**Hand-over: changing-room customer**

The customer fits out sports halls and factory changing rooms. He needs a metal clothes locker cabinet for four people, each with their own lockable door. It replaces damaged units in rows that stay standing.

**Fixed by the rows**
- Body 610 wide, 500 deep, 1800 high; base line at 100 mm.
- Neighbours bolt on through 6 mm side holes. These are 40 and 480 mm behind the front, at heights 200 and 1700. In older rows they are at 80 and 440, heights 172 and 1640.
- There is always a solid wall behind.

**Targets**
- 4,000 a year, at a works cost of €130 or less.
- At most 50 kg empty: two people carry it in.
- Per person: three garments of 40 N each, 600 mm long, hanging free; 250 N on the compartment floor; a 200 mm wide bag passes the door opened square.
- At least 10 cm² of air openings per compartment, low and high.
- Users bring padlocks with 5 or 6 mm shackles. A locked door takes a 150 N pull, and its fastening 100 N of hand force sideways.
- Doors open at least 90 degrees, and people side by side can use theirs together. An open door takes 250 N of leaning weight, and 50 N at its edge pushing it past its end of travel.
- Aisles are narrow: nothing stands more than 25 mm in front of the body, padlocks apart.
- A caretaker can change a bent door where the cabinet stands, with hand tools. Nobody can take off a locked one.

Rooms are heated but damp, and floors are mopped daily.

**Our side:** a metal furniture works with tube saws, welding, lasers, presses, a paint line, punching, folding, roll forming, drilling and assembly. Regular suppliers cover plating, castings, turned parts, wire goods, rubber, glass, timber board, plastics mouldings, locks and fasteners.

---

**Design decisions**

**1. Four people in a 610 mm slot.** Four full-height columns would be 610/4 = 152 mm wide, too narrow for the 200 mm bag. Four tiers would be 1700/4 = 425 mm high, too low for a 600 mm garment. I take two columns of two. Each opening is 260 mm wide, and each door is 254 x 795.75 mm. All four doors are the same part, so one spare fits anywhere.

**2. Sheet that two people can carry.** Body panels and doors need about 6 m² of sheet. At 0.8 mm that is 6 x 0.8 x 7.85 = 38 kg; at 1.0 mm it is 47 kg, which would push the locker past 50 kg. So the sheet is 0.8 mm and gets its stiffness from folds. Stainless would suit the damp, but at roughly €3/kg the sheet alone would take most of the €130. The choice is DC01, powder coated after welding.

**3. Doors inside the frame.** A 16 mm door laid on the front, with a 20 mm knob, would stand out 36 mm against the 25 allowed. The doors therefore lie flush in a frame of 30 mm stiles, post and top rail and a 65 mm bottom rail. Only the latch stands out, by 20 mm at its knob.

**4. A hinge with nothing outside.** Knuckles on the front could be attacked and would catch clothes. Each door turns on short pivots in its ends, 9 mm from its edge and 8 mm behind its face.
- The door's rounded front corner sweeps 11.3 mm about this axis. A square jamb face, 12 mm away, would leave 0.7 mm. The hinge jambs are folded 15 degrees past square, which leaves 1.8 mm.
- Between the tiers the pivot is a double-ended pin. At head or sill it is a 6 mm steel sleeve, held by an M4 screw in a 2.5 mm lug.
- To change a door, open it, take out that one screw with a 3 mm key and tilt the door off the middle pin. A shut door hides the screw.
- Tightened to 2.5 N m, the screw pulls about 2500/(0.2 x 4) = 3.1 kN. That puts 3100/14.4 = 215 MPa on the sleeve, before any bending, so it is S355.
- Acetal bushes run on the pivots without grease. The lower one's 2 mm flange carries the door.

**5. Stopping an open door.** A stop on the face could dent 0.8 mm sheet. Each door end has a 2 mm pivot plate whose tooth meets a 6 mm pin, 30 mm from the axis, at 105 degrees. 50 N at the edge gives 50 x 245/30 = 408 N, shared by two pins. At 105 degrees the left door's face is 272 mm from the right door's axis, and that door sweeps 245 mm, so 27 mm remain.

**6. A door edge that resists twist.** That push twists the hinge edge. A closed 0.5 mm box lies under each long return; an open fold would be far softer. A 1.5 mm channel runs from box to box and carries the latch.

**7. A fastening for the user's padlock.** A hasp is cheap but gives no handle and does not draw the door shut. I use a quarter-turn knob with an eye beside a fixed eye. Both eyes are 8 mm and stand at a slant, so that turning shears the shackle.
- A cam swings behind a 9 mm stop lip on the stile or post. Its flat reaches past the lip, so that it bears at the lip's root, close to the frame's web.
- 150 N at the cam, 36 mm from its square hole, gives 150 x 36/32 = 169 MPa in 4 mm S355 (yield 355).
- 100 N at the wing, about 26 mm out, is 2.6 N m. Towards shut, a stop washer takes it on two lugs of the housing; towards open, the padlock's shackle and the eyes do.
- The cam's screw sits in a blind hole and cannot be reached from the front.

**8. Keeping the tiers apart.** Hollow stiles would let small things drop into the locker below. A flat 2.5 mm cross rail reaches into stiles and post, closes the shelves to the frame and holds the middle pivots.

**9. Hanging clothes.** Three double hooks slide on a 30 x 15 mm flat-oval tube; on a round one they would turn. 120 N at mid-span gives 120 x 268/4/385 = 21 MPa. Each tube end lies in a 2 mm seat and is riveted to it. Garments hang from about 687 mm above the compartment's floor.

**10. Standing on a wet floor.** A 1.5 mm plinth, set back 25 mm at the front, stands on 3 mm polyethylene glides that keep steel out of the water. Empty and free, the locker would tip at about 440 x 0.19/1.37 = 61 N on an upper knob, taking its weight as 190 mm behind the front glides. Wall fixing through two 8 mm holes in the back is therefore a condition of use.

**11. Air.** Each door has a low and a high diamond of 13 holes of 8 mm.

**Making, at 4,000 a year**
- Body panels, doors and plinth: turret punch and press brake. Panel press tools would weigh on the price. This asks for one inside radius, notched corners and laps that both electrodes reach.
- Plinth tie and cross rail: laser cut. The cross rail stays flat and its pin holes are drilled.
- Door boxes: roll formed, so one constant section.
- Seats, lugs, pivot plates, braces, cams, stop washers and knob caps: stamped from strip, with rounded corners. The lug's stop-pin hole is reamed so that the knurl grips over its whole thickness.
- Knobs and housings: zinc die castings, chromed, with draft and a slide for each eye.
- Hooks (PA6-GF30), bushes and glides: injection moulded. Buffers: moulded EPDM.
- Tubes and sleeves: sawn. Pins: cold headed and knurled. All are zinc plated.

**Bought:** screws, plinth nuts, latch nuts, plain, lock and wave washers, 4 x 8 steel blind rivets.

**Assembly**
1. Press the stop pins into the lugs and weld the lugs to top and floor. Slide the cross rail through the partition, then weld on the post. Weld the seats to the walls.
2. Spot weld the body in a squaring fixture. TIG weld and dress the front seams.
3. Weld plinth and doors, and powder coat all the weldments.
4. Screw on the plinth; snap in the glides and buffers; press the pins into the cross rail.
5. Thread the hooks on the tubes, lay these in their seats and rivet from below.
6. Fit bushes and latches to the doors. Hang each door open, screw in its sleeve with threadlocker, then fit the cam.

**Check against the brief**

| Target | Verdict |
|---|---|
| 610 x 500 x 1800, base 100, row holes | met |
| 50 kg | met: 45 kg, about 46.3 with powder |
| 600 mm garments | met: 687 mm |
| 200 mm bag | met: 231 mm over most of the height, 207 at the stop pins' collars |
| 10 cm² of air | met: 26 x 0.50 = 13 cm² |
| 5 and 6 mm shackles | met: 8 mm eyes |
| 90 degrees, neighbours together | doors met: 105 degrees, 27 mm clear; 200 mm bag not met beside a left door at its stop: about 186 mm at the latches, see the weak spots |
| 25 mm in front | met: 20 mm |
| Damp rooms, mopped floors | not shown: powder hardly reaches into laps and door boxes; their protection must be settled and tested in damp |
| Door changed in place, not when locked | change in place met: one screw, covered by the shut door; locked, to be tested: with the upper door taken off, only a knurl holds the lower door's top pin; if it can be prised out, its collar must be welded down |
| Hook, floor, pull, fastening and open-door loads | to be tested; the sums above cover only the tube, the cam and the sleeve's preload |
| €130 | not costed; served by plain coated steel, one body sheet thickness, one door and no panel press tools |

**Weak spots, to be settled before release**
- Leaning on an open door may yield the ends of the front rails' seams locally. Work this out for 250 N; corner gussets would relieve them.
- A hard forward tug borne by one tube seat may yield its corner. The customer must say what tug to expect; the seat may need thicker sheet.
- The root of the notch in the plinth's front corner is highly stressed when everything is loaded. Its stress under 4 x 370 N and the locker's weight is still to be calculated, and the root rounded wider if it yields.
- A thin shackle lets the knob turn part of its travel. The cam should still overlap; to be tested, and the cam widened if it doesn't.
- A left door at its stop, with its knob, stands about 40 mm across the front of the right-hand opening. Beside a right-hand door opened square, that leaves a bag 211 mm below the latches but about 186 mm at their height. Unless the customer agrees, the stop must come nearer to 90 degrees.
- Only the knurl keeps a sill stop pin from dropping out. Its collar must be tack welded to the lug, which isn't in the model yet.
- Threadlocker must be renewed when a door is hung again; the caretaker's instructions must say so.

design.py (build123d, millimetres) builds the pieces and their assembly, and ends with product, the parts list, where each made piece names the folder of its shop programs. Its other words: bodies: what moves as one, the first standing still; joins: how the copies of a body hold; joints: a tree, each at 0 in the pose drawn; after: joints that move first; holds_by: the pair that keeps a setting, or hand, or load; stops: copies that meet at the end of a range; order: each copy with the way it comes from, and how far; show: about six seconds of the product at work; carries: the load of its use; yearly: how many are made in a year; spec: the ratings, loads, sizes and flows of such a product. Part 1 of 2:

FILE: design.py
"""Four-door steel clothes locker: a welded body on a plinth, pivot doors, turn latches for padlocks."""
from math import asin, cos, degrees, radians, sin, tan

from build123d import *


# Body: the front lies at y = 0
WIDTH, DEPTH, HEIGHT = 610, 500, 1800
PLINTH_H, SETBACK = 100, 25
FRAME, SILL = 30, 65  # stiles, centre post and top rail; bottom rail
T, BEND_R = 0.8, 1  # sheet and inside radius of the folds
LAP, RETURN, LIP = 15, 16, 9  # weld flanges, returns of the rails, stop lip
FOOT_W = 25  # the floor's returns that sit on the plinth
SHELF_Y, SHELF_RETURN, SHELF_CUT = 25, 8, 75  # the shelf's front channel, which ends short of the lower door's limiter
CROSS_Y, CROSS_W, CROSS_T = 2, 40, 2.5  # the flat rail between the tiers closes the shelves to the frame
NOTCH_Y, NOTCH_W, NOTCH_PLAY, JAMB_PLAY = 8, 2.5, 0.5, 0.1  # it is halved into the hinge jambs, which locate it sideways
JAMB_LEAN = 15  # the hinge jambs are folded past square, out of the way of the door's corner
ROW_HOLE_D = 6  # for bolting lockers together in a row
ROW_HOLES = [(y, z) for ys, zs in (((40, 480), (200, 1700)), ((80, 440), (172, 1640))) for y in ys for z in zs]
WALL_HOLE_D, WALL_HOLE_Z = 8, 1750  # the locker must be screwed to the wall through these, or it tips
PLINTH_T, PLINTH_FLANGE, PLINTH_LIP = 1.5, 25, 12  # flanges at the sides and at the front
FIX_IN, FIX_END = 13, 35  # plinth screws and glides, from the plinth's sides and ends
FIX_THREAD, FIX_L, FIX_HOLE_D = 5, 8, 6.5
GLIDE_L, GLIDE_H, GLIDE_HOLE_D, GLIDE_STEM, GLIDE_WALL = 50, 3, 11, 6, 1.2  # long, to spread the load along the flange
FENCE_L, FENCE_T = 26, 2  # the glide's fence lies against the flange's edge and keeps it straight
BARB, BARB_PLAY = 0.3, 0.3  # of glides and bushes; the play takes the powder coat and the tolerances

# Doors
GAP = 3
DOOR_T, DOOR_RETURN = 16, 9  # folded edges
BOX_W, BOX_LAP, BOX_END = 11, 10.5, 50  # the boxes in the long edges; they leave room at their ends for a pivot screw and its key
BOX_T, BOX_PLAY = 0.5, 0.1
BRACE_W, BRACE_H, BRACE_T, BRACE_GAP = 36, 11, 1.5, 0.5  # the channel that carries the latch from box to box
VENT_D, VENT_PITCH, VENT_TOP, VENT_BOTTOM = 8, 25, 215, 115
LABEL_W, LABEL_H, LABEL_DEPTH, LABEL_TOP = 60, 22, 1.5, 50
PIVOT_IN, PIVOT_Y = 9, 8  # the axis, from the door's right edge and from its face
BUSH_D, BUSH_PLAY, BUSH_L, BUSH_FLANGE_D, BUSH_SLIT = 8, 0.1, 5, 12, 3.2
BUSH_PASS_D = 8.8  # in the door's end flanges: the bush bears in the pivot plate alone
THRUST_H, RIM_H = 2, 1  # the lower bush's flange carries the door; the upper one's leaves it end play
PIN_D, PIN_L, PIN_PLAY, PIN_POINT, PIN_HOLE_D = 6, 20, 0.3, 0.8, 6.5  # double-ended: a pivot between the tiers, or a limiter's stop
COLLAR_D, COLLAR_H, KNURL_D, KNURL_HOLE_D = 10, 1, 6.3, 6.2
SLEEVE_L, SLEEVE_WALL, PIVOT_THREAD, PIVOT_SCREW_L = 10, 0.9, 4, 16  # at head and sill: screwed in at 2.5 N m from inside the open door
LUG_L, LUG_W, LUG_T, LUG_NOSE = 44, 26, 2.5, 6  # inside head and sill
PLATE_L, PLATE_T = 65, 2  # in each end of a door: it carries the bush, and its tooth limits the swing
SWING, LIMIT_R, LIMIT_ANGLE = 105, 30, 155  # the stop pin, from the pivot
FAN_R, TOOTH_X, TOOTH_Y = 26, 24.5, 12.5  # the tooth lies behind the jamb and clear of the partition
DAMPER_D, DAMPER_H, DAMPER_SQUEEZE, DAMPER_HOLE_D, DAMPER_BARB_D, DAMPER_TAIL = 7, 2, 0.3, 4, 4.8, 3
DAMPER_IN, DAMPER_END = 5.5, 100  # from the frame's edge and from the door's ends

# Turn latch: its z points out of the door, from the door's face
LATCH_IN = 38  # from the door's left edge
ROSE_D, ROSE_H = 30, 4
HUB_D, KNOB_TOP = 25, 20
WING_T, WING_R, WING_UP, WING_DOWN, WING_TIPS = 6, 2, 23, 27, (17, 14)
EYE_SLANT = 20  # the lower wing and the fixed eye beside it stand at a slant: turning shears the shackle and can't slide along it
EYE_D, EYE_X, EYE_Y, EYE_Z = 8, -13, -15.5, 11  # on the slanted axes; passes the bow of padlock shackles of 4.5 to 6.5
EYE_W, EYE_L, EYE_T, EYE_WING_T, EYE_GAP = 13, 16, 4.5, 5.5, 0.5
DRAFT = 1.5
BARREL_D, BARREL_AF, BARREL_PITCH = 19, 16, 1  # cam-lock barrel M19 x 1 for a double-D hole
BORE_D, BORE_DRAFT, PLAY = 12, 1, 0.3
SPIGOT_D, SPIGOT_H, RECESS, HOLLOW_D, KNOB_WALL = 16.6, 3.5, 0.5, 19, 3
CORE_D, CORE_TIP_D, CORE_Z, PILOT_D = 7, 5.6, -5.5, 3.6  # the spindle is cast hollow; a web hides the cam's screw
CAP_D, CAP_T = 19, 0.8  # the round face that closes it
SQUARE, SQUARE_R, SQUARE_PLAY = 8, 1.5, 0.1
TURN, STOP_ARC, STOP_R, STOP_T = 90, 30, 6.6, 1.5  # quarter-turn stop on two opposite lugs
CAM_W, CAM_T, CAM_FLAT = 20, 4, 44  # the flat reaches past the stop lip and bears on the frame's web
CAM_TIP, CAM_LEAD, CAM_BEND_R = 9, 20, 8  # the tip is bent back as a lead-in
CAM_THREAD, CAM_SCREW_L, TAP_DRILL, TAP_DEPTH, DRILL_DEPTH = 5, 12, 4.2, 11, 13
WAVE_D, WAVE_BORE, WAVE_T, WAVE_H = 24, 17.2, 0.25, 0.9  # 1.7 high when free
NUT_AF, NUT_H, NUT_WASHER_D, NUT_WASHER_T = 22, 3, 30, 1.4
WASHER_D, WASHER_T, LOCK_D, LOCK_T = 15, 1, 9.2, 1.2

# Clothes rails and hooks
RAIL_W, RAIL_H, RAIL_WALL, RAIL_Y, RAIL_DROP, RAIL_END = 15, 30, 0.8, 260, 60, 4
SEAT_L, SEAT_T, SEAT_R, SEAT_FOOT, SEAT_HOLE_D = 18, 2, 1.6, 35, 4
CHEEK_L, CHEEK_H = 14, 24  # the seat's cheeks lie along the oval's flats and keep it from twisting
RIVET_X, RIVET_HOLE_D, RIVET_PASS_D = 12, 4.1, 4.3  # from the wall; the holes in the rail and, with room for the powder, in the seat
RIVET_D, RIVET_HEAD, RIVET_RIM, RIVET_CROWN, RIVET_SINK = 4, 8.4, 0.59, 1.7, 0  # steel blind rivet 4 x 8 with a dome head
RIVET_GRIP, RIVET_BULB, RIVET_MANDREL = 3.15, 5.8, 2.45  # as set through the seat's floor and the rail's round underside
HOOK_L, HOOK_WALL, HOOK_PITCH = 36, 3, 70  # the sleeve is long, so that a push on a prong doesn't cock it
HOOK_W, HOOK_T, HOOK_R, HOOK_DROP, HOOK_TIP = 8, 4, 13, 42, 10

# Places that follow from these
MID, BEND = T / 2, BEND_R + T  # middle of the sheet; outside radius of a fold
WALL_X, BACK_Y = WIDTH / 2 - T, DEPTH - T  # inner faces
SILL_Z, HEAD_Z = PLINTH_H + SILL, HEIGHT - FRAME
STILE_X = WIDTH / 2 - FRAME
OPENING = STILE_X - FRAME / 2
COLUMNS = [side * (FRAME + OPENING) / 2 for side in (-1, 1)]
DOOR_W = OPENING - 2 * GAP
DOOR_H = (HEAD_Z - SILL_Z - CROSS_T - COLLAR_H) / 2 - THRUST_H - GAP
SHELF_Z = SILL_Z + THRUST_H + DOOR_H + GAP
TIERS = [z + THRUST_H + DOOR_H / 2 for z in (SHELF_Z + CROSS_T + COLLAR_H, SILL_Z)]
PIVOT_X, LATCH_X = DOOR_W / 2 - PIVOT_IN, LATCH_IN - DOOR_W / 2  # from the door's middle
LIP_Y = DOOR_T + DAMPER_H
PARTITION_Y = RETURN + 2
BAY_W, BAY_X = WALL_X - MID, (WALL_X + MID) / 2
LAP_END = DEPTH - LAP - 1  # side flanges end ahead of the back's
DAMPER_ZS = [z + side * (DOOR_H / 2 - DAMPER_END) for z in TIERS for side in (1, -1)]
FIXINGS = [(side * (WIDTH / 2 - FIX_IN), y) for side in (-1, 1) for y in (SETBACK + FIX_END, DEPTH - FIX_END)]
LIMIT = (LIMIT_R * cos(radians(LIMIT_ANGLE)), LIMIT_R * sin(radians(LIMIT_ANGLE)))
PIVOTS = [(x + PIVOT_X, PIVOT_Y) for x in COLUMNS]
LIMITS = [(x + LIMIT[0], y + LIMIT[1]) for x, y in PIVOTS]
BARREL_L = LIP_Y + T - STOP_T
KNOB_Z = ROSE_H - RECESS + WAVE_H
SPINDLE_END = -(BARREL_L + STOP_T + CAM_T - 0.5)  # short of the cam's back, so that the screw clamps
EYE_PLANE = Plane.XY.rotated((0, 0, EYE_SLANT))
RAIL_L = BAY_W - 2 * RAIL_END
RIVET_XS = [side * (BAY_W / 2 - RIVET_X) for side in (-1, 1)]
HOOK_OUT = BAY_W / 2 - SEAT_L - HOOK_PITCH - HOOK_L / 2  # an outer hook's way to the seat
HOOK_IN = HOOK_PITCH - HOOK_L
ON_BASE = (Align.CENTER, Align.CENTER, Align.MIN)


def fold(plane, points, start, end, t=T, r=BEND_R):
    """A folded strip: points run along the middle of the sheet; it reaches from start to end across the plane."""
    way = Vector(*map(abs, plane.z_dir))
    with BuildPart() as strip:
        with BuildSketch(Plane(way * start, plane.x_dir, plane.z_dir)):
            with BuildLine():
                FilletPolyline(*points, radius=r + t / 2)
            trace(line_width=t)
        extrude(amount=end - start, dir=way)
    return strip.part


def both_sides(points):
    """Half a section, completed by its mirror image."""
    return [(-u, v) for u, v in points] + points[::-1]


def turned(points):
    """A solid of revolution about z from its (radius, z) outline."""
    with BuildPart() as solid:
        with BuildSketch(Plane.XZ):
            Polygon(*points, align=None)
        revolve(axis=Axis.Z)
    return solid.part


def jamb(edge_x):
    """The corner and the end of a hinge jamb's web, along the middle of the sheet."""
    corner = edge_x + BEND - (BEND_R + MID) * tan(radians(45 + JAMB_LEAN / 2))
    return [(corner, MID), (corner + (RETURN - MID) * tan(radians(JAMB_LEAN)), RETURN)]


def make_side(side):
    """Side wall with its stile; the left one (side -1) has the doors' stop lip, the right one a notch for the cross rail."""
    wall = [(WALL_X + MID, DEPTH), (WALL_X + MID, MID)]
    stile = [(STILE_X + MID, MID), (STILE_X + MID, LIP_Y + MID), (STILE_X - LIP, LIP_Y + MID)] if side < 0 else jamb(STILE_X)
    with BuildPart() as panel:
        add(fold(Plane.XY, [(side * x, y) for x, y in wall + [(STILE_X + BEND, MID)]], PLINTH_H, HEIGHT))
        add(fold(Plane.XY, [(side * x, y) for x, y in wall + stile], SILL_Z, HEAD_Z))
        with BuildSketch(Plane.YZ.offset(side * WALL_X)):
            with Locations(*ROW_HOLES):
                Circle(ROW_HOLE_D / 2)
        extrude(amount=side * T, mode=Mode.SUBTRACT)
        add(damper_holes(-STILE_X) if side < 0 else jamb_notch(STILE_X), mode=Mode.SUBTRACT)
    return panel.part


def make_left_side():
    return make_side(-1)


def make_right_side():
    return make_side(1)


def damper_holes(edge_x):
    with BuildPart() as holes:
        with BuildSketch(Plane.XZ.offset(-LIP_Y)):
            with Locations(*[(edge_x + DAMPER_IN, z) for z in DAMPER_ZS]):
                Circle(DAMPER_HOLE_D / 2)
        extrude(amount=-T)
    return holes.part


def jamb_notch(jamb_x):
    with BuildPart() as notch:
        with Locations(Pos(*jamb(jamb_x)[0], SHELF_Z) * Rot(0, 0, -JAMB_LEAN)), Locations((0, NOTCH_Y - NOTCH_PLAY)):
            Box(2 * T, LIP_Y, CROSS_T + NOTCH_PLAY, align=(Align.CENTER, Align.MIN, Align.MIN))
    return notch.part


def make_back():
    with BuildPart() as back:
        add(fold(Plane.XY, both_sides([(WALL_X - MID, DEPTH - LAP), (WALL_X - MID, DEPTH - MID)]), PLINTH_H, HEIGHT))
        with BuildSketch(Plane.XZ.offset(-DEPTH)):
            with Locations(*[(x, WALL_HOLE_Z) for x in COLUMNS]):
                Circle(WALL_HOLE_D / 2)
        extrude(amount=T, mode=Mode.SUBTRACT)
    return back.part


def tray(top_z, rail_z, side_flange, pin_z, pins):
    """Top or floor: a plate with the front rail, weld flanges and the holes for pivots and stop pins."""
    z = top_z - MID
    with BuildPart() as plate:
        with BuildSketch(Plane.XY.offset(top_z)):
            with Locations((0, (BEND + BACK_Y - BEND) / 2)):
                Rectangle(2 * (WALL_X - BEND), BACK_Y - 2 * BEND)
        extrude(amount=-T)
        section = [(RETURN, rail_z + MID), (MID, rail_z + MID), (MID, z), (BACK_Y - MID, z), (BACK_Y - MID, top_z - LAP)]
        add(fold(Plane.YZ, section, -STILE_X - BEND, STILE_X + BEND))
        add(fold(Plane.XZ, both_sides(side_flange + [(WALL_X - MID, z)]), BEND, LAP_END))
        with BuildSketch(Plane.XY.offset(pin_z)):
            with Locations(*pins):
                Circle(PIN_HOLE_D / 2)
        extrude(amount=T, mode=Mode.SUBTRACT)
    return plate.part


def make_top():
    return tray(HEIGHT, HEAD_Z, [(WALL_X - MID, HEIGHT - LAP)], HEAD_Z, PIVOTS)


def make_floor():
    with BuildPart() as floor:
        add(tray(SILL_Z, PLINTH_H, [(WALL_X - FOOT_W, PLINTH_H + MID), (WALL_X - MID, PLINTH_H + MID)], SILL_Z - T, PIVOTS + LIMITS))
        with Locations(*[(x, y, PLINTH_H) for x, y in FIXINGS]):
            Cylinder(FIX_HOLE_D / 2, T, align=ON_BASE, mode=Mode.SUBTRACT)
    return floor.part


def make_partition():
    top, front = HEIGHT - T, [(FRAME / 2 - BEND - T, T + MID), (0, T + MID)]
    rear = [(0, BACK_Y - MID), (LAP, BACK_Y - MID)]
    with BuildPart() as partition:
        add(fold(Plane.XY, front + rear, SILL_Z + BEND, HEAD_Z - BEND))
        add(fold(Plane.XY, [(0, PARTITION_Y)] + rear, SILL_Z + BEND, HEIGHT - LAP - 1))
        add(fold(Plane.XZ, [(LAP, SILL_Z + MID), (0, SILL_Z + MID), (0, top - MID), (LAP, top - MID)], PARTITION_Y, BACK_Y - BEND))
        with Locations((0, NOTCH_Y - NOTCH_PLAY, SHELF_Z)):  # the cross rail slides through, and then forward
            Box(T, CROSS_W + 2 * NOTCH_PLAY, CROSS_T + NOTCH_PLAY, align=(Align.CENTER, Align.MIN, Align.MIN), mode=Mode.SUBTRACT)
    return partition.part


def make_centre_post():
    x = FRAME / 2 - MID
    with BuildPart() as post:
        add(fold(Plane.XY, [*jamb(-FRAME / 2)[::-1], (x, MID), (x, LIP_Y + MID), (FRAME / 2 + LIP, LIP_Y + MID)], SILL_Z, HEAD_Z))
        add(damper_holes(FRAME / 2), mode=Mode.SUBTRACT)
        add(jamb_notch(-FRAME / 2), mode=Mode.SUBTRACT)
    return post.part


def make_shelf():
    x = BAY_W / 2
    with BuildPart() as shelf:
        with BuildSketch():
            with Locations((0, (SHELF_Y + BACK_Y) / 2)):
                Rectangle(BAY_W - 2 * BEND, BACK_Y - SHELF_Y - 2 * BEND)
        extrude(amount=-T)
        front = [(SHELF_Y + SHELF_RETURN, MID - LAP), (SHELF_Y + MID, MID - LAP), (SHELF_Y + MID, -MID)]
        add(fold(Plane.YZ, front + [(LAP_END, -MID)], BEND - x, x - SHELF_CUT))
        add(fold(Plane.YZ, [(LAP_END, -MID), (BACK_Y - MID, -MID), (BACK_Y - MID, -LAP)], LAP + 1 - x, x - LAP - 1))
        add(fold(Plane.XZ, both_sides([(x - MID, -LAP), (x - MID, -MID)]), SHELF_Y + BEND, LAP_END))
    return shelf.part


def make_cross_rail():
    """It reaches into the hollow stiles and the post, is notched round their webs and lips, and carries the middle pivots."""
    corner = (Align.CENTER, Align.MIN)
    with BuildPart() as rail:
        with BuildSketch():
            with Locations((0, CROSS_Y)):
                Rectangle(2 * (WALL_X - NOTCH_PLAY), CROSS_W, align=corner)
            with Locations((0, 0), *[(x + OPENING / 2 - JAMB_PLAY + NOTCH_W / 2, 0) for x in COLUMNS]):
                Rectangle(NOTCH_W, NOTCH_Y, align=corner, mode=Mode.SUBTRACT)
            with Locations(*[(x - OPENING / 2 + (LIP - T) / 2, 0) for x in COLUMNS]):
                Rectangle(LIP + T + 2 * NOTCH_PLAY, LIP_Y + T + NOTCH_PLAY, align=corner, mode=Mode.SUBTRACT)
            with Locations(*PIVOTS, *LIMITS):
                Circle(KNURL_HOLE_D / 2, mode=Mode.SUBTRACT)
        extrude(amount=CROSS_T)
    return rail.part


def make_pivot_lug(pivot_hole=PIVOT_THREAD):
    """About the pivot: tapped for its screw, with a hole for the stop pin."""
    with BuildPart() as lug:
        with BuildSketch():
            with Locations((LUG_NOSE + 1 - LUG_L / 2, LUG_W / 2 - LUG_NOSE)):
                RectangleRounded(LUG_L, LUG_W, LUG_T)
            Circle(pivot_hole / 2, mode=Mode.SUBTRACT)
            with Locations(LIMIT):
                Circle(KNURL_HOLE_D / 2, mode=Mode.SUBTRACT)
        extrude(amount=LUG_T)
    return lug.part


def make_plinth():
    """One channel, folded round the front and both sides."""
    mid, bend = PLINTH_T / 2, BEND_R + PLINTH_T
    x, y, low, high = WIDTH / 2 - mid, SETBACK + mid, GLIDE_H + mid, PLINTH_H - mid
    inner_x, inner_y = WIDTH / 2 - PLINTH_FLANGE, SETBACK + PLINTH_LIP
    with BuildPart() as plinth:
        add(fold(Plane.XY, both_sides([(x, DEPTH), (x, y)]), GLIDE_H + bend, PLINTH_H - bend, PLINTH_T))
        add(fold(Plane.YZ, [(inner_y, low), (y, low), (y, high), (inner_y, high)], bend - inner_x, inner_x - bend, PLINTH_T))
        for side in (-1, 1):
            section = [(side * u, z) for u, z in ((inner_x, low), (x, low), (x, high), (inner_x, high))]
            add(fold(Plane.XZ, section, SETBACK + bend, DEPTH, PLINTH_T))
        for z, d in ((GLIDE_H, GLIDE_HOLE_D), (PLINTH_H - PLINTH_T, FIX_HOLE_D)):  # the driver reaches the screw through the glide's hole
            with Locations(*[(u, v, z) for u, v in FIXINGS]):
                Cylinder(d / 2, PLINTH_T, align=ON_BASE, mode=Mode.SUBTRACT)
    return plinth.part


def make_plinth_tie():
    y, low, high = DEPTH - MID, GLIDE_H + PLINTH_T + MID, PLINTH_H - PLINTH_T - MID
    x = WIDTH / 2 - BEND_R - PLINTH_T
    return fold(Plane.YZ, [(DEPTH - RETURN, low), (y, low), (y, high), (DEPTH - RETURN, high)], -x, x)


def make_glide():
    """About its hollow stem; x points out of the plinth."""
    r, barb_z, top = (GLIDE_HOLE_D - BARB_PLAY) / 2, GLIDE_H + PLINTH_T + BARB_PLAY, GLIDE_H + GLIDE_STEM
    barb_r, outer, inner = GLIDE_HOLE_D / 2 + BARB, FIX_IN - 1, FIX_IN - PLINTH_FLANGE - PLAY - FENCE_T
    with BuildPart() as glide:
        with BuildSketch():
            with Locations(((outer + inner) / 2, 0)):
                RectangleRounded(outer - inner, GLIDE_L, 4)
        extrude(amount=GLIDE_H)
        chamfer(glide.edges().group_by(Axis.Z)[0], 1)
        with Locations((inner + FENCE_T / 2, 0, GLIDE_H)):
            Box(FENCE_T, FENCE_L, FENCE_T, align=ON_BASE)
        add(turned([(0, GLIDE_H), (r, GLIDE_H), (r, barb_z), (barb_r, barb_z), (barb_r, barb_z + 0.5), (r - 0.3, top), (0, top)]))
        with Locations((0, 0, GLIDE_H - 1)):
            Cone(r - GLIDE_WALL - 0.2, r - GLIDE_WALL, GLIDE_STEM + 1, align=ON_BASE, mode=Mode.SUBTRACT)
    return glide.part


def latch_hole():
    """The double-D hole of a 19 mm cam lock, through door and brace."""
    with BuildPart() as hole:
        with BuildSketch(Plane.XZ):
            with Locations((LATCH_X, 0)):
                Circle((BARREL_D + PLAY) / 2)
                Rectangle(BARREL_AF + PLAY, 2 * BARREL_D, mode=Mode.INTERSECT)
        extrude(amount=-T - BRACE_T)
    return hole.part


def make_door():
    """About the middle of its face."""
    x, z = DOOR_W / 2 - MID, DOOR_H / 2 - MID
    diamond = [(i * VENT_PITCH, j * VENT_PITCH) for i in range(-2, 3) for j in range(-2, 3) if abs(i) + abs(j) <= 2]
    label_z = DOOR_H / 2 - LABEL_TOP
    ramp = [(LABEL_DEPTH, LABEL_H / 2 - LABEL_DEPTH), (0, LABEL_H / 2)]
    label = [(y, label_z - v) for y, v in ramp[::-1]] + [(y, label_z + v) for y, v in ramp]
    with BuildPart() as door:
        edge = [(DOOR_W / 2 - DOOR_RETURN, DOOR_T - MID), (x, DOOR_T - MID), (x, MID)]
        add(fold(Plane.XY, both_sides(edge), T + PLATE_T - DOOR_H / 2, DOOR_H / 2 - T - PLATE_T))  # the hinge edge stands on a pivot plate
        add(fold(Plane.YZ, [(DOOR_T, -z), (MID, -z), (MID, z), (DOOR_T, z)], BEND - DOOR_W / 2, DOOR_W / 2 - BEND))
        with BuildSketch(Plane.XZ):
            with Locations((0, DOOR_H / 2 - VENT_TOP), (0, VENT_BOTTOM - DOOR_H / 2)), Locations(*diamond):
                Circle(VENT_D / 2)
            with Locations((0, label_z)):
                Rectangle(LABEL_W, LABEL_H)
        extrude(amount=-T, mode=Mode.SUBTRACT)
        with BuildSketch(Plane.YZ):  # label frame: a sunk bridge; the card's ends tuck into the slits at its sides
            Polygon(*label, *[(y + T, v) for y, v in label[::-1]], align=None)
        extrude(amount=LABEL_W / 2, both=True)
        add(latch_hole(), mode=Mode.SUBTRACT)
        with Locations((PIVOT_X, PIVOT_Y)):
            Cylinder(BUSH_PASS_D / 2, DOOR_H, mode=Mode.SUBTRACT)
    return door.part

def make_stiffener():
    """A box that lies under a door's return; x from that edge. Both ends of the strip form its foot, which both electrodes
    reach: one row of spot welds closes the box and fixes it to the skin."""
    mid, toe, z = BOX_T / 2, BOX_W + BOX_LAP, DOOR_H / 2 - BOX_END
    outer, inner, low, high = T + mid, BOX_W - mid, T + mid, DOOR_T - T - BOX_PLAY - mid
    foot = low + BOX_T + BOX_PLAY
    return fold(Plane.XY, [(toe, low), (outer, low), (outer, high), (inner, high), (inner, foot), (toe, foot)], -z, z, BOX_T)


def make_brace():
    """About the middle of the door's face."""
    x, y, z = DOOR_W / 2 - BOX_W - BOX_LAP - BRACE_GAP, T + BRACE_T / 2, (BRACE_W - BRACE_T) / 2
    with BuildPart() as brace:
        add(fold(Plane.YZ, [(T + BRACE_H, -z), (y, -z), (y, z), (T + BRACE_H, z)], -x, x, BRACE_T))
        fillet(brace.edges().filter_by(Axis.Z).group_by(Axis.Y)[-1], 2 * BRACE_T)
        add(latch_hole(), mode=Mode.SUBTRACT)
    return brace.part


def make_pivot_plate():
    """About the pivot. Its arm is welded on the door's end flange; its fan swings past the stop pin until the tooth meets it."""
    tooth = LIMIT_ANGLE - degrees(asin(PIN_D / 2 / LIMIT_R)) - SWING
    with BuildPart() as plate:
        with BuildSketch() as outline:
            Polygon((0, 0), (TOOTH_X, 0), (TOOTH_X, TOOTH_X * tan(radians(tooth))), align=None)
            add(sector(1, FAN_R, tooth, 180 - tooth))
            with Locations((PIVOT_IN, TOOTH_Y)):
                Rectangle(FAN_R, FAN_R, align=(Align.MIN, Align.MAX), mode=Mode.SUBTRACT)
            with Locations((PIVOT_IN, BEND - PIVOT_Y)):
                Rectangle(PLATE_L, DOOR_T - BEND, align=(Align.MAX, Align.MIN))
            fillet(outline.vertices(), PLATE_T / 2)
            Circle(BUSH_D / 2, mode=Mode.SUBTRACT)
        extrude(amount=PLATE_T)
    return plate.part


def make_bush(flange):
    """Slit on its unloaded front side, so that it closes and snaps through the pivot plate."""
    bore, r, barb_r, barb_z = (PIN_D + PIN_PLAY) / 2, (BUSH_D - BUSH_PLAY) / 2, BUSH_D / 2 + BARB, T + PLATE_T + BARB_PLAY
    with BuildPart() as bush:
        add(turned([(bore, -flange), (BUSH_FLANGE_D / 2, -flange), (BUSH_FLANGE_D / 2, 0), (r, 0), (r, barb_z), (barb_r, barb_z),
                    (barb_r, barb_z + 0.5), (r - 0.1, BUSH_L), (bore, BUSH_L)]))
        with Locations((0, -BUSH_FLANGE_D / 2, -flange)):
            Box(BUSH_SLIT, BUSH_FLANGE_D, flange + BUSH_L, align=ON_BASE, mode=Mode.SUBTRACT)
    return bush.part


def make_lower_bush():
    return make_bush(THRUST_H)


def make_upper_bush():
    return make_bush(RIM_H)


def pin_profile():
    """Radius and height, from the collar's seat; the knurled neck lies under it."""
    r, top, bottom = PIN_D / 2, (PIN_L - CROSS_T) / 2, -(PIN_L + CROSS_T) / 2
    return [(0, top), (r - PIN_POINT, top), (r, top - PIN_POINT), (r, COLLAR_H), (COLLAR_D / 2, COLLAR_H), (COLLAR_D / 2, 0), (KNURL_D / 2, 0),
            (KNURL_D / 2, -CROSS_T), (r, -CROSS_T - 0.3), (r, bottom + PIN_POINT), (r - PIN_POINT, bottom), (0, bottom)]


def make_pivot_pin():
    return turned(pin_profile())


def make_pivot_sleeve():
    return make_ring(PIN_D - 2 * SLEEVE_WALL, PIN_D, SLEEVE_L)


def make_damper():
    r, top = DAMPER_HOLE_D / 2, DAMPER_H + DAMPER_SQUEEZE
    return turned([(0, top), (DAMPER_D / 2 - 0.6, top), (DAMPER_D / 2, top - 1), (DAMPER_D / 2, 0), (r, 0), (r, -T), (DAMPER_BARB_D / 2, -T),
                   (DAMPER_BARB_D / 2, -T - 0.5), (r - 0.7, -T - DAMPER_TAIL), (0, -T - DAMPER_TAIL)])


def taper(d, z):
    """Radius at z of the bore or spindle that is d across at the barrel's end."""
    return d / 2 + (z + BARREL_L) * tan(radians(BORE_DRAFT))


def sector(inner, outer, start, arc):
    with BuildSketch() as sketch:
        with BuildLine():
            near, far = CenterArc((0, 0), inner, start, arc), CenterArc((0, 0), outer, start, arc)
            Line(near @ 0, far @ 0)
            Line(near @ 1, far @ 1)
        make_face()
    return sketch.sketch


def eye_core(x):
    """A padlock eye, widening outward from x; its axis passes beside the hub."""
    with BuildPart() as core:
        with BuildSketch(Plane(EYE_PLANE.from_local_coords((x, EYE_Y, EYE_Z)), z_dir=-EYE_PLANE.x_dir)):
            Circle(EYE_D / 2)
        extrude(amount=2 * ROSE_D, taper=-DRAFT)
    return core.part


def make_housing(stock=0):
    """Rose, fixed eye and barrel; as cast, the barrel has stock for its thread."""
    r, top, rim = BARREL_D / 2, ROSE_H - RECESS + SPIGOT_H, 1.5
    thread = [(r, 0), (r, 0.7 - BARREL_L), (r - 0.7, -BARREL_L)]
    with BuildPart() as housing:
        add(turned([(0, 0), *([(r + 2 * stock, 0), (r + stock, -BARREL_L)] if stock else thread), (0, -BARREL_L)]))
        with BuildSketch():
            Rectangle(BARREL_AF, 2 * BARREL_D)
        extrude(amount=-BARREL_L, taper=BORE_DRAFT, mode=Mode.INTERSECT)
        with BuildSketch(Plane.XY.offset(-BARREL_L)):  # stop lugs
            for angle in (90, 270):
                add(sector(STOP_R + 0.4, r - 0.8, angle - STOP_ARC / 2, STOP_ARC))
        extrude(amount=0.2 - STOP_T)
        with BuildSketch(EYE_PLANE) as rose:
            Circle(ROSE_D / 2)
            left, low = EYE_X - EYE_GAP - EYE_T - rim, EYE_Y - EYE_W / 2 - rim
            Polygon((left, low), (EYE_X + rim, low), (ROSE_D / 4, -ROSE_D / 4), (-ROSE_D / 4, ROSE_D / 3), (left, low + EYE_L + rim), align=None)
            fillet([v for v in rose.vertices() if v.X < ROSE_D / 4], 2 * rim)
        extrude(amount=ROSE_H, taper=2 * DRAFT)
        fillet(housing.faces().sort_by(Axis.Z)[-1].edges(), 1)
        with BuildSketch(EYE_PLANE.offset(ROSE_H)):
            with Locations((EYE_X - EYE_GAP, EYE_Y - EYE_W / 2)):
                Rectangle(EYE_T, EYE_L, align=(Align.MAX, Align.MIN))
        extrude(amount=EYE_Z + EYE_W / 2 - ROSE_H, taper=DRAFT)
        fillet(housing.faces().sort_by(Axis.Z)[-1].edges().sort_by(SortBy.LENGTH)[:2], 5)
        with Locations((0, 0, ROSE_H - RECESS)):  # seat and spigot for the wave washer
            Cylinder((WAVE_D + 2 * PLAY) / 2, RECESS, align=ON_BASE, mode=Mode.SUBTRACT)
            Cone(SPIGOT_D / 2, SPIGOT_D / 2 - 0.1, SPIGOT_H, align=ON_BASE)
        with Locations((0, 0, -BARREL_L)):
            Cone(BORE_D / 2, taper(BORE_D, top), BARREL_L + top, align=ON_BASE, mode=Mode.SUBTRACT)
        add(eye_core(EYE_X - EYE_GAP), mode=Mode.SUBTRACT)
    return housing.part


def knob_core():
    """The recess for the cap and the hollow of the spindle."""
    floor = KNOB_TOP - CAP_T
    return turned([(0, KNOB_TOP), (CAP_D / 2 + 0.2, KNOB_TOP), (CAP_D / 2 + 0.15, floor), (CORE_D / 2, floor), (CORE_TIP_D / 2, CORE_Z), (0, CORE_Z)])


def make_knob(drilled=True):
    """Cored hub with two wings, the lower one with the padlock eye, and the spindle."""
    roof, d = KNOB_TOP - KNOB_WALL, BORE_D - PLAY
    tip, flank = EYE_Y - EYE_W / 2, EYE_X + EYE_WING_T
    with BuildPart() as knob:
        with BuildSketch(Plane.XY.offset(KNOB_Z)) as plan:
            Circle(HUB_D / 2)
            Rectangle(WING_T, WING_UP, align=(Align.CENTER, Align.MIN))
            Polygon((EYE_X, tip), (flank, tip), (flank, HUB_D / 4), (EYE_X, -HUB_D / 4), align=None, rotation=EYE_SLANT)
            fillet([v for v in plan.vertices() if abs(v.Y) > 1], WING_R)
        extrude(amount=KNOB_TOP, taper=DRAFT)
        with BuildSketch(Plane.YZ) as crown:  # the wings fall away from the hub's face
            Polygon((-WING_DOWN - 1, 0), (WING_UP + 1, 0), (WING_UP + 1, WING_TIPS[1]), (HUB_D / 2 + 1, KNOB_TOP),
                    (-HUB_D / 2 - 1, KNOB_TOP), (-WING_DOWN - 1, WING_TIPS[0]), align=None)
            fillet(crown.vertices().group_by(Axis.Y)[-1], 6)
        extrude(amount=HUB_D, both=True, mode=Mode.INTERSECT)
        fillet(knob.faces().sort_by(Axis.Z)[-1].edges().sort_by(Axis.X)[0], 1)  # runs on all round the face
        with BuildSketch(Plane.XY.offset(KNOB_Z)):
            Circle(HOLLOW_D / 2)
        extrude(amount=roof - KNOB_Z, taper=2 * DRAFT, mode=Mode.SUBTRACT)
        with Locations((0, 0, -BARREL_L)):
            Cone(d / 2, taper(d, roof), BARREL_L + roof, align=ON_BASE)
        fillet(knob.faces().filter_by(Plane.XY).sort_by(Axis.Z)[-2].edges(), 0.8)
        with BuildSketch(Plane.XY.offset(-BARREL_L)):
            RectangleRounded(SQUARE - SQUARE_PLAY, SQUARE - SQUARE_PLAY, SQUARE_R)
        extrude(amount=SPINDLE_END + BARREL_L, taper=0.6)
        add(eye_core(flank), mode=Mode.SUBTRACT)
        add(knob_core(), mode=Mode.SUBTRACT)
        with Locations((0, 0, SPINDLE_END)):
            Cone(PILOT_D / 2, PILOT_D / 2 - 0.3, TAP_DEPTH, align=ON_BASE, mode=Mode.SUBTRACT)
        if drilled:
            with Locations((0, 0, SPINDLE_END)):
                Cylinder(TAP_DRILL / 2, DRILL_DEPTH, align=ON_BASE, mode=Mode.SUBTRACT)
                Cylinder(CAM_THREAD / 2, TAP_DEPTH, align=ON_BASE, mode=Mode.SUBTRACT)
    return knob.part


def make_knob_cap():
    with BuildPart() as cap:
        Cylinder(CAP_D / 2, CAP_T, align=ON_BASE)
    return cap.part


def make_stop_washer():
    with BuildPart() as washer:
        with BuildSketch() as disc:
            Circle(BARREL_D / 2)
            for angle in (90, 270):
                add(sector(STOP_R, BARREL_D, angle - STOP_ARC / 2 - TURN, TURN + STOP_ARC), mode=Mode.SUBTRACT)
            fillet(disc.vertices(), STOP_T / 3)
            RectangleRounded(SQUARE, SQUARE, SQUARE_R, mode=Mode.SUBTRACT)
        extrude(amount=-STOP_T)
    return washer.part


def make_cam():
    z, tip_x = -CAM_T / 2, -CAM_FLAT - CAM_TIP * cos(radians(CAM_LEAD))
    section = [(CAM_W / 2, z), (-CAM_FLAT, z), (tip_x, z - CAM_TIP * sin(radians(CAM_LEAD)))]
    with BuildPart() as cam:
        add(fold(Plane.XZ, section, -CAM_W / 2, CAM_W / 2, CAM_T, CAM_BEND_R))
        corners = cam.edges().filter_by(lambda edge: abs(edge.length - CAM_T) < 0.01).sort_by(Axis.X)
        fillet(corners[:2] + corners[-2:], 6)
        with BuildSketch():
            RectangleRounded(SQUARE, SQUARE, SQUARE_R)
        extrude(amount=-CAM_T, mode=Mode.SUBTRACT)
    return cam.part


def make_rail_seat():
    """A pocket for the rail's end, about the rail's axis; its back is welded to a wall at x = 0, and the rail is riveted to its floor."""
    mid, gap = SEAT_T / 2, RAIL_W + PLAY
    floor, cheek, neck = -RAIL_H / 2 - mid, gap / 2 + mid, gap / 2 - SEAT_R
    with BuildPart() as seat:
        add(fold(Plane.XY, [(CHEEK_L, -cheek), (mid, -cheek), (mid, cheek), (CHEEK_L, cheek)], -CHEEK_H / 2, CHEEK_H / 2, SEAT_T, SEAT_R))
        add(fold(Plane.XZ, [(mid, SEAT_FOOT), (mid, floor), (SEAT_L, floor)], -neck, neck, SEAT_T, SEAT_R))
        fillet(seat.edges().filter_by(Axis.Y).group_by(Axis.X)[-2] + seat.edges().filter_by(Axis.Z).group_by(Axis.X)[-1], SEAT_T)
        with BuildSketch(Plane.YZ):
            with Locations((0, SEAT_FOOT / 2)):
                Circle(SEAT_HOLE_D / 2)
        extrude(amount=SEAT_T, mode=Mode.SUBTRACT)
        with BuildSketch(Plane.XY.offset(-RAIL_H / 2)):
            with Locations((RIVET_X, 0)):
                Circle(RIVET_PASS_D / 2)
        extrude(amount=-SEAT_T, mode=Mode.SUBTRACT)
    return seat.part


def make_rail():
    """Flat-oval wardrobe tube, with a rivet hole under each end."""
    with BuildPart() as rail:
        with BuildSketch(Plane.YZ):
            SlotOverall(RAIL_H, RAIL_W, rotation=90)
            SlotOverall(RAIL_H - 2 * RAIL_WALL, RAIL_W - 2 * RAIL_WALL, rotation=90, mode=Mode.SUBTRACT)
        extrude(amount=RAIL_L / 2, both=True)
        with Locations(*[(x, 0, -RAIL_H / 2) for x in RIVET_XS]):
            Cylinder(RIVET_HOLE_D / 2, RAIL_W / 2, align=ON_BASE, mode=Mode.SUBTRACT)
    return rail.part


def make_hook():
    """An oval sleeve along z with a double hook under it."""
    w, h = RAIL_W + 2 * PLAY, RAIL_H + 2 * PLAY
    with BuildPart() as hook:
        with BuildSketch() as prongs:
            with Locations((0, -HOOK_DROP / 2)):
                Rectangle(HOOK_W, HOOK_DROP)
            for side in (-1, 1):
                add(sector(HOOK_R - HOOK_W / 2, HOOK_R + HOOK_W / 2, 180, 180).moved(Pos(side * HOOK_R, -HOOK_DROP)))
                with Locations((side * 2 * HOOK_R, HOOK_TIP / 2 - HOOK_DROP)):
                    SlotCenterToCenter(HOOK_TIP, HOOK_W, rotation=90)
            fillet([v for v in prongs.vertices() if abs(v.X) < 0.01 and v.Y < -HOOK_DROP], 2)
        extrude(amount=HOOK_T / 2, both=True)
        with BuildSketch():
            SlotOverall(h + 2 * HOOK_WALL, w + 2 * HOOK_WALL, rotation=90)
        extrude(amount=HOOK_L / 2, both=True, taper=1)
        fillet([e for e in hook.edges() if -h / 2 - 2 * HOOK_WALL < e.center().Y < -h / 2 and abs(abs(e.center().X) - HOOK_W / 2) < 0.01], HOOK_WALL)
        with BuildSketch():
            SlotOverall(h, w, rotation=90)
        extrude(amount=HOOK_L / 2, both=True, taper=-0.6, mode=Mode.SUBTRACT)
    return hook.part


# Bought parts
def make_screw(d, length):
    """Pan head screw ISO 7045, with the head of an M5."""
    head_d, head_h = 9.5, 3.7
    with BuildPart() as screw:
        Cylinder(head_d / 2, head_h, align=ON_BASE)
        fillet(screw.edges().sort_by(Axis.Z)[-1], head_h / 2)
        with Locations((0, 0, -length)):
            Cylinder(d / 2, length, align=ON_BASE)
        with Locations((0, 0, head_h)):
            for angle in (0, 90):
                Box(d, d / 5, head_h, rotation=(0, 0, angle), mode=Mode.SUBTRACT)
    return screw.part


def make_flange_nut():
    """DIN 6923 M5; its teeth are left off."""
    r, af, flange_d, h = FIX_THREAD / 2, 8, 11.8, 5
    with BuildPart() as nut:
        with BuildSketch():
            RegularPolygon(af / 2, 6, major_radius=False)
            Circle(r, mode=Mode.SUBTRACT)
        extrude(amount=h)
        add(turned([(r, 0), (flange_d / 2, 0), (flange_d / 2, 1), (r, 2.5)]))
    return nut.part


def make_cap_screw():
    """Socket cap screw ISO 4762 M4."""
    head_d, head_h, key = 7, 4, 3
    with BuildPart() as screw:
        Cylinder(head_d / 2, head_h, align=ON_BASE)
        with Locations((0, 0, -PIVOT_SCREW_L)):
            Cylinder(PIVOT_THREAD / 2, PIVOT_SCREW_L, align=ON_BASE)
        with BuildSketch(Plane.XY.offset(head_h)):
            RegularPolygon(key / 2, 6, major_radius=False)
        extrude(amount=-head_h / 2, mode=Mode.SUBTRACT)
    return screw.part


def make_rivet_body():
    bore, back = RIVET_MANDREL / 2, -RIVET_GRIP
    with BuildPart() as body:
        with BuildSketch(Plane.XZ):
            with BuildLine():
                Polyline((RIVET_HEAD / 2, RIVET_RIM), (RIVET_HEAD / 2, 0), (RIVET_D / 2, -RIVET_SINK), (RIVET_D / 2, back))
                Spline((RIVET_D / 2, back), (RIVET_BULB / 2, back - 0.4 * RIVET_D), (0.54 * RIVET_D, back - RIVET_D), tangents=((1, 0), (-0.2, -1)))  # swollen by the mandrel
                Polyline((0.54 * RIVET_D, back - RIVET_D), (bore, back - RIVET_D), (bore, RIVET_CROWN))
                ThreePointArc((bore, RIVET_CROWN), (0.32 * RIVET_HEAD, RIVET_RIM + 0.72 * (RIVET_CROWN - RIVET_RIM)), (RIVET_HEAD / 2, RIVET_RIM))
            make_face()
        revolve(axis=Axis.Z)
    return body.part


def make_rivet_mandrel():
    top, tail = 0.3 * RIVET_CROWN, -RIVET_GRIP - RIVET_D
    with BuildPart() as mandrel:
        with Locations((0, 0, (top + tail) / 2)):
            Cylinder(RIVET_MANDREL / 2, top - tail)  # broken off inside the head
        with Locations((0, 0, tail - 0.2 * RIVET_D)):
            Cylinder(0.46 * RIVET_D, 0.4 * RIVET_D)
        fillet(mandrel.edges().group_by(Axis.Z)[0], 0.25 * RIVET_D)
    return mandrel.part


def make_ring(bore, d, t):
    """A washer; the teeth or slit of a lock washer are left off."""
    return turned([(bore / 2, 0), (d / 2, 0), (d / 2, t), (bore / 2, t)])


def make_nut():
    r, c, rise = BARREL_D / 2, 0.2 * BARREL_PITCH, 0.052 * NUT_AF
    with BuildPart() as nut:
        add(turned([(r + c, 0), (0.58 * NUT_AF, 0), (0.58 * NUT_AF, NUT_H - rise), (0.49 * NUT_AF, NUT_H), (r + c, NUT_H), (r, NUT_H - c), (r, c)]))
        with BuildSketch():
            RegularPolygon(NUT_AF / 2, 6, major_radius=False)
        extrude(amount=NUT_H, mode=Mode.INTERSECT)
    return nut.part


def make_wave_washer():
    wave = (WAVE_H - WAVE_T) / 2
    turns = [radians(a) for a in range(0, 360, 10)]
    rims = [Edge.make_spline([(d / 2 * cos(a), d / 2 * sin(a), wave + wave * cos(3 * a)) for a in turns], periodic=True) for d in (WAVE_BORE, WAVE_D)]
    with BuildPart() as washer:
        extrude(Face.make_surface_from_curves(*rims), amount=WAVE_T, dir=(0, 0, 1))
    return washer.part


# Places of the copies: doors 1 and 2 on the left, 3 and 4 on the right, the upper one first
FLIP, FACING = Rot(180, 0, 0), Rot(90, 0, 0)
DOORS = [(x, z) for x in COLUMNS for z in TIERS]
LATCHES = [Pos(x + LATCH_X, 0, z) * FACING for x, z in DOORS]
RAILS = [(side * BAY_X, RAIL_Y, z + DOOR_H / 2 - RAIL_DROP) for side in (-1, 1) for z in TIERS]
RIVETS = [Pos(at) * Pos(x, 0, -RAIL_H / 2 - SEAT_T) * FLIP for at in RAILS for x in RIVET_XS]
LUGS = [Pos(x, y, z) for x, y in PIVOTS for z in (HEAD_Z + T, SILL_Z - T - LUG_T)]
SLEEVES = [Pos(x, y) * place for x, y in PIVOTS for place in (Pos(0, 0, HEAD_Z + T) * FLIP, Pos(0, 0, SILL_Z - T))]
PINS = [Pos(x, y) * place for x, y in LIMITS for place in (Pos(0, 0, HEAD_Z + T + LUG_T), Pos(0, 0, SILL_Z - T - LUG_T) * FLIP)]
PINS += [Pos(x, y, SHELF_Z + CROSS_T) for x, y in LIMITS + PIVOTS]
CAM_BACK = BARREL_L + STOP_T + CAM_T

if __name__ == "__main__":
    shelf, lug, seat, rail, hook = make_shelf(), make_pivot_lug(), make_rail_seat(), make_rail(), make_hook()
    door, stiffener, brace, damper, glide = make_door(), make_stiffener(), make_brace(), make_damper(), make_glide()
    plate, upper_bush, lower_bush = make_pivot_plate(), make_upper_bush(), make_lower_bush()
    pin, sleeve, pivot_screw = make_pivot_pin(), make_pivot_sleeve(), make_cap_screw()
    housing, knob, cap, stop_washer, cam = make_housing(), make_knob(), make_knob_cap(), make_stop_washer(), make_cam()
    nut, nut_washer, wave_washer = make_nut(), make_ring(BARREL_D, NUT_WASHER_D, NUT_WASHER_T), make_wave_washer()
    washer, lock_washer = make_ring(CAM_THREAD + 0.3, WASHER_D, WASHER_T), make_ring(CAM_THREAD + 0.1, LOCK_D, LOCK_T)
    cam_screw, plinth_screw = make_screw(CAM_THREAD, CAM_SCREW_L), make_screw(FIX_THREAD, FIX_L)
    plinth_nut, rivet, mandrel = make_flange_nut(), make_rivet_body(), make_rivet_mandrel()
    assembly = Compound(children=[
        Location() * make_left_side(),  # Left side-1
        Location() * make_right_side(),  # Right side-1
        Location() * make_back(),  # Back-1
        Location() * make_top(),  # Top-1
        Location() * make_floor(),  # Floor-1

        Location() * make_partition(),  # Partition-1
        Location() * make_centre_post(),  # Centre post-1
        *[Pos(side * BAY_X, 0, SHELF_Z) * shelf for side in (-1, 1)],  # Shelf
        Pos(0, 0, SHELF_Z) * make_cross_rail(),  # Cross rail-1
        *[place * lug for place in LUGS],  # Pivot lug
        *[place * pin for place in PINS],  # Pivot pin
        *[Pos(at) * Rot(0, 0, a) * Pos(-BAY_W / 2, 0) * seat for at in RAILS for a in (0, 180)],  # Rail seat
        Location() * make_plinth(),  # Plinth-1
        Location() * make_plinth_tie(),  # Plinth tie-1
        *[Pos(x, y, PLINTH_H - PLINTH_T) * FLIP * plinth_screw for x, y in FIXINGS],  # Plinth screw
        *[Pos(x, y, PLINTH_H + T) * plinth_nut for x, y in FIXINGS],  # Plinth nut
        *[Pos(x, y) * Rot(0, 0, 180 if x < 0 else 0) * glide for x, y in FIXINGS],  # Glide
        *[Pos(x - OPENING / 2 + DAMPER_IN, LIP_Y, z) * FACING * damper for x in COLUMNS for z in DAMPER_ZS],  # Damper
        *[Pos(at) * rail for at in RAILS],  # Rail
        *[place * rivet for place in RIVETS],  # Rail rivet
        *[place * mandrel for place in RIVETS],  # Rivet mandrel
        *[Pos(x + k * HOOK_PITCH, y, z) * Rot(90, 90, 0) * hook for x, y, z in RAILS for k in (-1, 0, 1)],  # Hook
        *[Pos(x, 0, z) * door for x, z in DOORS],  # Door
        *[Pos(x, 0, z) * Rot(0, a, 0) * Pos(-DOOR_W / 2, 0) * stiffener for x, z in DOORS for a in (0, 180)],  # Stiffener
        *[Pos(x, 0, z) * brace for x, z in DOORS],  # Brace
        *[Pos(x + PIVOT_X, PIVOT_Y, z + end) * plate for x, z in DOORS for end in (DOOR_H / 2 - T - PLATE_T, T - DOOR_H / 2)],  # Pivot plate
        *[Pos(x + PIVOT_X, PIVOT_Y, z + DOOR_H / 2) * Rot(0, 180, 0) * upper_bush for x, z in DOORS],  # Upper bush
        *[Pos(x + PIVOT_X, PIVOT_Y, z - DOOR_H / 2) * lower_bush for x, z in DOORS],  # Lower bush
        *[place * sleeve for place in SLEEVES],  # Pivot sleeve
        *[place * Pos(0, 0, SLEEVE_L) * pivot_screw for place in SLEEVES],  # Pivot screw
        *[latch * housing for latch in LATCHES],  # Housing
        *[latch * Pos(0, 0, -T - BRACE_T) * FLIP * nut_washer for latch in LATCHES],  # Nut washer
        *[latch * Pos(0, 0, -T - BRACE_T - NUT_WASHER_T) * FLIP * nut for latch in LATCHES],  # Nut
        *[latch * Pos(0, 0, ROSE_H - RECESS) * wave_washer for latch in LATCHES],  # Wave washer
        *[latch * knob for latch in LATCHES],  # Knob
        *[latch * Pos(0, 0, KNOB_TOP - CAP_T) * cap for latch in LATCHES],  # Knob cap
        *[latch * Pos(0, 0, -BARREL_L) * stop_washer for latch in LATCHES],  # Stop washer
        *[latch * Pos(0, 0, -BARREL_L - STOP_T) * cam for latch in LATCHES],  # Cam
        *[latch * Pos(0, 0, -CAM_BACK) * FLIP * washer for latch in LATCHES],  # Washer
        *[latch * Pos(0, 0, -CAM_BACK - WASHER_T) * FLIP * lock_washer for latch in LATCHES],  # Lock washer
        *[latch * Pos(0, 0, -CAM_BACK - WASHER_T - LOCK_T) * FLIP * cam_screw for latch in LATCHES],  # Cam screw
    ])

GREY, BLUE, STEEL, STRONG_STEEL = "#dcdedd paint", "#0082ca paint", "steel DC01", "structural steel S355"
UP, DOWN, LEFT, RIGHT, FRONT, REAR = [0, 0, 1], [0, 0, -1], [-1, 0, 0], [1, 0, 0], [0, -1, 0], [0, 1, 0]
FOUR = range(1, 5)
ON_SPINDLE = ["Cam", "Washer", "Lock washer", "Cam screw"]


def made(material, finish, *names):
    return {name: {"folder": name.lower().replace(" ", "_"), "material": material, "finish": finish} for name in names}


def bought(name, material, grams, **more):
    return {"bought": name, "material": material, "finish": "zinc steel", "grams": grams, **more}


def copies(name, *numbers):
    return [f"{name}-{n}" for n in numbers]


def put(names, way=None, travel=30, **more):
    return {"put": names, **({"from": way, "travel": travel} if way else {}), **more}


def group(name, *steps):
    return {"group": name, "steps": list(steps)}


def rail_steps(n):
    """Backward: the rail is lifted from its seats on a wide arc, slewed 45 degrees, lowered, and drawn through the door opening."""
    x, y, z = RAILS[n - 1]
    return [group(f"rail {n}", put([f"Rail-{n}"]), put(copies("Hook", 3 * n - 2, 3 * n - 1, 3 * n), LEFT, RAIL_L)),
            put([f"@rail {n}"], turn={"at": [x - 2000, y, z], "axis": FRONT, "angle": 1}, lead=8, at=[x, y, z],
                path=[[0, 0, 1], [0, 0, -RAIL_DROP], [0, -DEPTH, 0]])]


def door_steps(n):
    """The door is fitted out and hung. Backward: it is swung open, tilted 2.5 degrees out of the frame, and slid off the middle pin."""
    (x, z), way = DOORS[n - 1], 1 if n % 2 else -1
    steps = [put([f"Door-{n}"]),
             *[put([f"Stiffener-{2 * n - k}"], path=[[side * 20, 0, 0], [0, 30, 0]]) for k, side in ((1, 1), (0, -1))],
             put([f"Brace-{n}"], REAR), put(copies("Pivot plate", 2 * n - 1, 2 * n), REAR),
             put([f"Upper bush-{n}"], UP), put([f"Lower bush-{n}"], DOWN),
             put([f"Housing-{n}"], FRONT), put([f"Nut washer-{n}"], REAR), put([f"Nut-{n}"], REAR),
             put([f"Wave washer-{n}"], FRONT), put([f"Knob-{n}"], FRONT, 50), put([f"Knob cap-{n}"], FRONT), put([f"Stop washer-{n}"], REAR)]
    return [group(f"door {n}", *steps),
            put([f"@door {n}"], turn={"at": [x + PIVOT_X, PIVOT_Y, z], "axis": UP, "angle": 85},
                lead=1.44, at=[x, PIVOT_Y - COLLAR_D / 2, z - way * (DOOR_H / 2 - THRUST_H)],
                path=[[way * 0.01, 0, 0], [0, 0, way * PIN_L / 2], [0, -80, 0]]),
            group(f"pivot {n}", put([f"Pivot screw-{n}"]), put([f"Pivot sleeve-{n}"], [0, 0, way]))]


def hook_joints(n):
    """The three hooks of rail n, each with its range and what it meets at either end."""
    row = [f"Rail seat-{2 * n - 1}", *copies("Hook", 3 * n - 2, 3 * n - 1, 3 * n), f"Rail seat-{2 * n}"]
    ways = [HOOK_OUT, HOOK_IN, HOOK_IN, HOOK_OUT]
    return [(row[k + 1], RAILS[n - 1], {-ways[k]: row[k], ways[k + 1]: row[k + 2]}) for k in range(3)]


HOOKS = {f"hook {n}": hook for n, hook in enumerate([hook for n in FOUR for hook in hook_joints(n)], 1)}
SEAT_WALLS = ["Left side-1", "Partition-1"] * 2 + ["Partition-1", "Right side-1"] * 2
STOP_PINS = [(1, 5), (5, 2), (3, 6), (6, 4)]  # over and under each door

product = {
    "name": "Four-door steel clothes locker",
    "yearly": 4000,
    "pieces": {
        **made(STEEL, GREY, "Left side", "Right side", "Back", "Top", "Floor", "Partition", "Centre post", "Shelf",
               "Plinth", "Plinth tie"),
        **made("mild steel S235", GREY, "Rail seat"),
        **made(STRONG_STEEL, GREY, "Cross rail", "Pivot lug"),
        **made(STRONG_STEEL, BLUE, "Pivot plate"),
        **made(STEEL, BLUE, "Door", "Stiffener", "Brace"),
        **made(STEEL, "zinc steel", "Stop washer"),
        **made(STRONG_STEEL, "zinc steel", "Cam", "Pivot sleeve"),
        **made("zinc", "chrome", "Housing", "Knob"),
        **made("stainless steel 304", "stainless steel", "Knob cap"),
        **made("cold-heading steel C10C", "zinc steel", "Pivot pin"),
        **made("mild steel S235", "zinc steel", "Rail"),
        **made("acetal (POM)", "white plastic", "Upper bush", "Lower bush"),
        **made("PA6-GF30", "black plastic", "Hook"),
        **made("HDPE", "light grey plastic", "Glide"),
        **made("rubber EPDM", "black rubber", "Damper"),
        "Nut": bought("thin panel nut M19x1, hexagon 22, 3 thick, brass", "brass", 3.8, finish="nickel",
                      threads=[{"male": False, "d": BARREL_D, "pitch": BARREL_PITCH, "from": [0, 0, 0], "to": [0, 0, NUT_H]}]),
        "Nut washer": bought("serrated lock washer DIN 6798 J 19, 19 x 30 x 1.4", "spring steel", 3.5),
        "Wave washer": bought("wave spring washer 17 x 24 x 0.25, for 17 mm shaft, 30 N", "spring steel", 0.4, finish="bright steel", flexible=True),
        "Washer": bought("large washer ISO7093 M5, 15 x 1, zinc steel", "zinc steel", 1.2),
        "Lock washer": bought("spring lock washer M5, DIN 127 B, 5.1 x 9.2 x 1.2", "zinc steel", 0.4),
        **{name: bought("steel blind rivet 4 x 8, dome, zinc steel, grip 2.5 to 4.5", "mild steel", grams, set=True)
           for name, grams in (("Rail rivet", 0.97), ("Rivet mandrel", 0.35))},
        "Pivot screw": {"bought": f"ISO4762 M{PIVOT_THREAD}x{PIVOT_SCREW_L}"},
        "Cam screw": {"bought": f"ISO7045 M{CAM_THREAD}x{CAM_SCREW_L}"},
        "Plinth screw": {"bought": f"ISO7045 M{FIX_THREAD}x{FIX_L}"},
        "Plinth nut": bought("serrated flange nut M5, class 8, zinc plated, DIN 6923", "steel, class 8", 2.1,
                             threads=[{"male": False, "d": FIX_THREAD, "pitch": 0.8, "from": [0, 0, 0], "to": [0, 0, 5]}]),
    },
    "bodies": {
        "body": ["Floor-1"],
        **{f"door {n}": [f"{name}-{n}" for name in ("Door", "Brace", "Upper bush", "Lower bush", "Housing", "Nut washer", "Nut", "Wave washer")]
           + copies("Stiffener", 2 * n - 1, 2 * n) + copies("Pivot plate", 2 * n - 1, 2 * n) for n in FOUR},
        **{f"latch {n}": [f"{name}-{n}" for name in ("Knob", "Knob cap", "Stop washer", *ON_SPINDLE)] for n in FOUR},
        **{name: [copy] for name, (copy, at, ends) in HOOKS.items()},
    },
